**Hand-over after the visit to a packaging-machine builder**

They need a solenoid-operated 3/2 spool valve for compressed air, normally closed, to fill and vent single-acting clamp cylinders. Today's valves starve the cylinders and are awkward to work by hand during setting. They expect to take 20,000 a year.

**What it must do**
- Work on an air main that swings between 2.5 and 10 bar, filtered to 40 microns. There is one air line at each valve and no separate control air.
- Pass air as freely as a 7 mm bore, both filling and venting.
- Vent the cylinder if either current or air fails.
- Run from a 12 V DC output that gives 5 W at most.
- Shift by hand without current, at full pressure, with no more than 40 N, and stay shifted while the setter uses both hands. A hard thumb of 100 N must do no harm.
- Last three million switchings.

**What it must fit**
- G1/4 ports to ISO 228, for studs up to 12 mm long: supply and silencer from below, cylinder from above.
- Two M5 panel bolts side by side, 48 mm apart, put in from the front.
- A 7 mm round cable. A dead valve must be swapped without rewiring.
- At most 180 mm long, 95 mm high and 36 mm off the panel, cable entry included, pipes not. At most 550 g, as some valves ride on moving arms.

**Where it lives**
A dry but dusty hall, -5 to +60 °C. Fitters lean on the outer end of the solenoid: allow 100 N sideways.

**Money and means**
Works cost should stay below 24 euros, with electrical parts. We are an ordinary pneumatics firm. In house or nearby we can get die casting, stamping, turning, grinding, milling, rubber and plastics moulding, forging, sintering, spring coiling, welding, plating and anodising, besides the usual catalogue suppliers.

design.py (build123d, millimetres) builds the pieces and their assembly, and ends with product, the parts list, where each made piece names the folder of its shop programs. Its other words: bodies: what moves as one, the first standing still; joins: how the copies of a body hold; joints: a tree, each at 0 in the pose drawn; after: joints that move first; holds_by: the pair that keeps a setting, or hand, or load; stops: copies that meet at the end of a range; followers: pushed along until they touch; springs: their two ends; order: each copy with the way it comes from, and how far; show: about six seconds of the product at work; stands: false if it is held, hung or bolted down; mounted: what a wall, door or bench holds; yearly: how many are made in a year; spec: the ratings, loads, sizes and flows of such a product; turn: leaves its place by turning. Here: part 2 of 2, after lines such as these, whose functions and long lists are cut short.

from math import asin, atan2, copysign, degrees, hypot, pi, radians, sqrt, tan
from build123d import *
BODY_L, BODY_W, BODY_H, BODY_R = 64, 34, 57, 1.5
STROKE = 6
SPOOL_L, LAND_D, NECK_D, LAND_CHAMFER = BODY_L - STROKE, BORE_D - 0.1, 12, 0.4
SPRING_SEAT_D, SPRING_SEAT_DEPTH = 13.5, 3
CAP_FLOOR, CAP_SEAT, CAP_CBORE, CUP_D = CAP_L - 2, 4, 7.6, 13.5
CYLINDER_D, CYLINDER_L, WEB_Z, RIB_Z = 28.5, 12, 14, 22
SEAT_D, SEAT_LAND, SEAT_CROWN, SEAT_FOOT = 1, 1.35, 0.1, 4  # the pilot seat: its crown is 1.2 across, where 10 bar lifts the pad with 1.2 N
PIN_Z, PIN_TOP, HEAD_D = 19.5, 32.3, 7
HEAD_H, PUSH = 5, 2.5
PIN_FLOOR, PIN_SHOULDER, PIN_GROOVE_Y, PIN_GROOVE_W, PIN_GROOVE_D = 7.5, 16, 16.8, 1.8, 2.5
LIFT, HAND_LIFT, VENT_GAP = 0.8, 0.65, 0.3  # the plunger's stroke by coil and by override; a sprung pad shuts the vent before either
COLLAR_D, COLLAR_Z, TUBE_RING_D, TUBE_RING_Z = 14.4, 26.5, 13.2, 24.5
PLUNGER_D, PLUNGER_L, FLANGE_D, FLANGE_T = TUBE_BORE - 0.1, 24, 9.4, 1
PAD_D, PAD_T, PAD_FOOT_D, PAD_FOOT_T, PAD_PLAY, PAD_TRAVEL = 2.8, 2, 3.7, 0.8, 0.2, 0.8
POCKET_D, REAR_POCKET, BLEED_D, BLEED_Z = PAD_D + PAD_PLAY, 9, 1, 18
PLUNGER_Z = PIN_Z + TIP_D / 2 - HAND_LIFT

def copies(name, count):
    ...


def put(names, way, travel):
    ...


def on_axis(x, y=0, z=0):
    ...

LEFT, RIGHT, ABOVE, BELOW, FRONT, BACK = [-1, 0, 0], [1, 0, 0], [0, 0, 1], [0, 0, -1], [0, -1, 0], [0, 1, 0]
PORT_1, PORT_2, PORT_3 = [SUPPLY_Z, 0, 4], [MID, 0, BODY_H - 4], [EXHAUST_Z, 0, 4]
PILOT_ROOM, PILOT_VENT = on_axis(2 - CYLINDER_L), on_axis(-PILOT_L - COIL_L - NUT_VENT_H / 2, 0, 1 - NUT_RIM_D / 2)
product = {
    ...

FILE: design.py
    "followers": [
        {"joint": "spool", "between": ["Spool-1", "Piston-1"], "toward": -1},
        {"joint": "plunger", "between": ["Plunger-1", "Override pin-1"], "toward": -1},
        {"joint": "vent pad", "between": ["Seat pad-2", "Core-1"], "toward": -1},
    ],

    "stops": [
        {"joint": "piston", "at": 0, "between": ["Piston-1", "Pilot cover-1"]},
        {"joint": "spool", "at": STROKE, "between": ["Spool-1", "Spring cover-1"]},
        {"joint": "plunger", "at": 0, "between": ["Seat pad-1", "Pilot cover-1"]},
        {"joint": "plunger", "at": LIFT, "between": ["Plunger-1", "Core-1"]},
        *[{"joint": "vent pad", "at": at, "between": ["Seat pad-2", "Plunger-1"]} for at in (0, PAD_TRAVEL)],
        *[{"joint": "override.slide", "at": at, "between": ["Override pin-1", "Locking plate-1"]} for at in (0, PUSH)],
    ],
    "springs": [
        {"copy": "Return spring-1", "from": ["spool", on_axis(SPOOL_L - SPRING_SEAT_DEPTH)], "to": ["frame", on_axis(BODY_L + CAP_FLOOR)]},
        {"copy": "Override spring-1", "from": ["frame", on_axis(-PIN_Z, 0, PIN_FLOOR)], "to": ["override", on_axis(-PIN_Z, 0, PIN_SHOULDER)]},
        {"copy": "Plunger spring-1", "from": ["plunger", on_axis(-PLUNGER_Z - FLANGE_T)], "to": ["frame", on_axis(-COLLAR_Z)]},
        {"copy": "Pad spring-1", "from": ["plunger", on_axis(REAR_POCKET - PLUNGER_Z - PLUNGER_L)], "to": ["vent pad", on_axis(PAD_T - PLUNGER_Z - PLUNGER_L)]},
    ],
    "order": [
        {"put": ["Body-1"]},
        put("Body ball-1", FRONT, 5),
        put("Body ball-2", BACK, 5),
        {"group": "spool", "steps": [{"put": ["Spool-1"]}, put(copies("Spool seal", 4)[:2], LEFT, 30), put(copies("Spool seal", 4)[2:], RIGHT, 30)]},
        put("@spool", RIGHT, 70),  # greased, like every moving seal
        {"group": "piston", "steps": [{"put": ["Piston-1"]}, put("Lip seal-1", LEFT, 10)]},
        {"group": "override", "steps": [{"put": ["Override pin-1"]}, put("Override O-ring-1", BELOW, 15)]},
        {"group": "pilot end", "steps": [
            {"put": ["Pilot cover-1"]},
            put("Cover ball-1", BACK, 6),
            put("Cover ball-2", BELOW, 6),
            put("Filter-1", ABOVE, 5),
            put("@piston", RIGHT, 15),
            put("Override spring-1", ABOVE, 25),
            put("@override", ABOVE, 30),
            put("Locking plate-1", LEFT, 12),
            put("Feed O-ring-1", RIGHT, 5),
        ]},
        put("@pilot end", LEFT, 15),
        put(copies("Pilot cover screw", 4), LEFT, 40),
        put("Return spring-1", RIGHT, 15),  # only now, when the piston stops the spool
        {"group": "spring end", "steps": [{"put": ["Spring cover-1"]}, put("Cover seal-1", LEFT, 5)]},
        put("@spring end", RIGHT, 20),
        put(copies("Spring cover screw", 4), RIGHT, 30),
        {"group": "plunger", "steps": [{"put": ["Plunger-1"]}, put("Seat pad-1", RIGHT, 5), put("Pad spring-1", LEFT, 12), put("Seat pad-2", LEFT, 5),
                                       put("Plunger spring-1", LEFT, 25)]},
        {"group": "tube", "steps": [{"put": ["Guide tube-1"]}, put("Core-1", LEFT, 10), put("Tube O-ring-1", RIGHT, 6), put("@plunger", RIGHT, 25)]},
        put("@tube", LEFT, 15),
        put("Cover plate-1", LEFT, 45),
        put(copies("Plate screw", 4), LEFT, 15),
        put("Coil-1", LEFT, 40),
        put("Wave washer-1", LEFT, 12),
        {"group": "nut", "steps": [{"put": ["Coil nut-1"]}, put("Nut insert-1", RIGHT, 10)]},
        put("@nut", LEFT, 12),
        put(["Socket gasket-1", "Cable socket-1", "Gland nut-1"], ABOVE, 15),
    ],
    "show": [
        {"move": {"override.slide": PUSH}, "seconds": 1},
        {"move": {"piston": STROKE}, "seconds": 0.8},
        {"move": {"override.turn": 90}, "seconds": 1.2},
        {"move": {"override.turn": 0}, "seconds": 1.2},
        {"move": {"override.slide": 0}, "seconds": 1},
        {"move": {"piston": 0}, "seconds": 0.8},
    ],
    "stands": False,
    "mounted": ["Body-1"],
    "spec": {
        "size": [160, 34, 83],
        "grams": 495,
        "volts": 12,
        "watts": 4,
        "mates": [["Body-1", "G1/4"]],
        "loads": [{"in": "Body-1", "bar": 10}, {"in": "Pilot cover-1", "bar": 10}, {"in": "Guide tube-1", "bar": 10},
                  {"on": "Override pin-1", "newtons": 100, "way": BELOW}, {"on": "Coil nut-1", "newtons": 100, "way": BELOW}],
        "work": [
            {"drive": "override.slide", "by": "finger", "out": "plunger", "travel": HAND_LIFT},
            {"drive": "piston", "by": "fluid", "out": "spool", "travel": STROKE, "rated": round(0.25 * pi * CYLINDER_D**2 / 4)},  # at 2.5 bar
        ],
        "flows": [
            {"of": "air", "bar": 10, "in": PORT_1, "out": PORT_2, "open": {"piston": STROKE}, "shut": {"piston": 0}, "bore": 7},
            {"of": "air", "bar": 10, "in": PORT_2, "out": PORT_3, "open": {"piston": 0}, "shut": {"piston": STROKE}, "bore": 7},
            {"of": "air", "bar": 10, "in": PORT_1, "out": PILOT_ROOM, "open": {"override.slide": PUSH}, "shut": {"override.slide": 0}, "bore": SEAT_D},
            {"of": "air", "bar": 10, "in": PILOT_ROOM, "out": PILOT_VENT, "open": {"override.slide": 0}, "shut": {"override.slide": PUSH}, "bore": SEAT_D},
        ],
    },
}
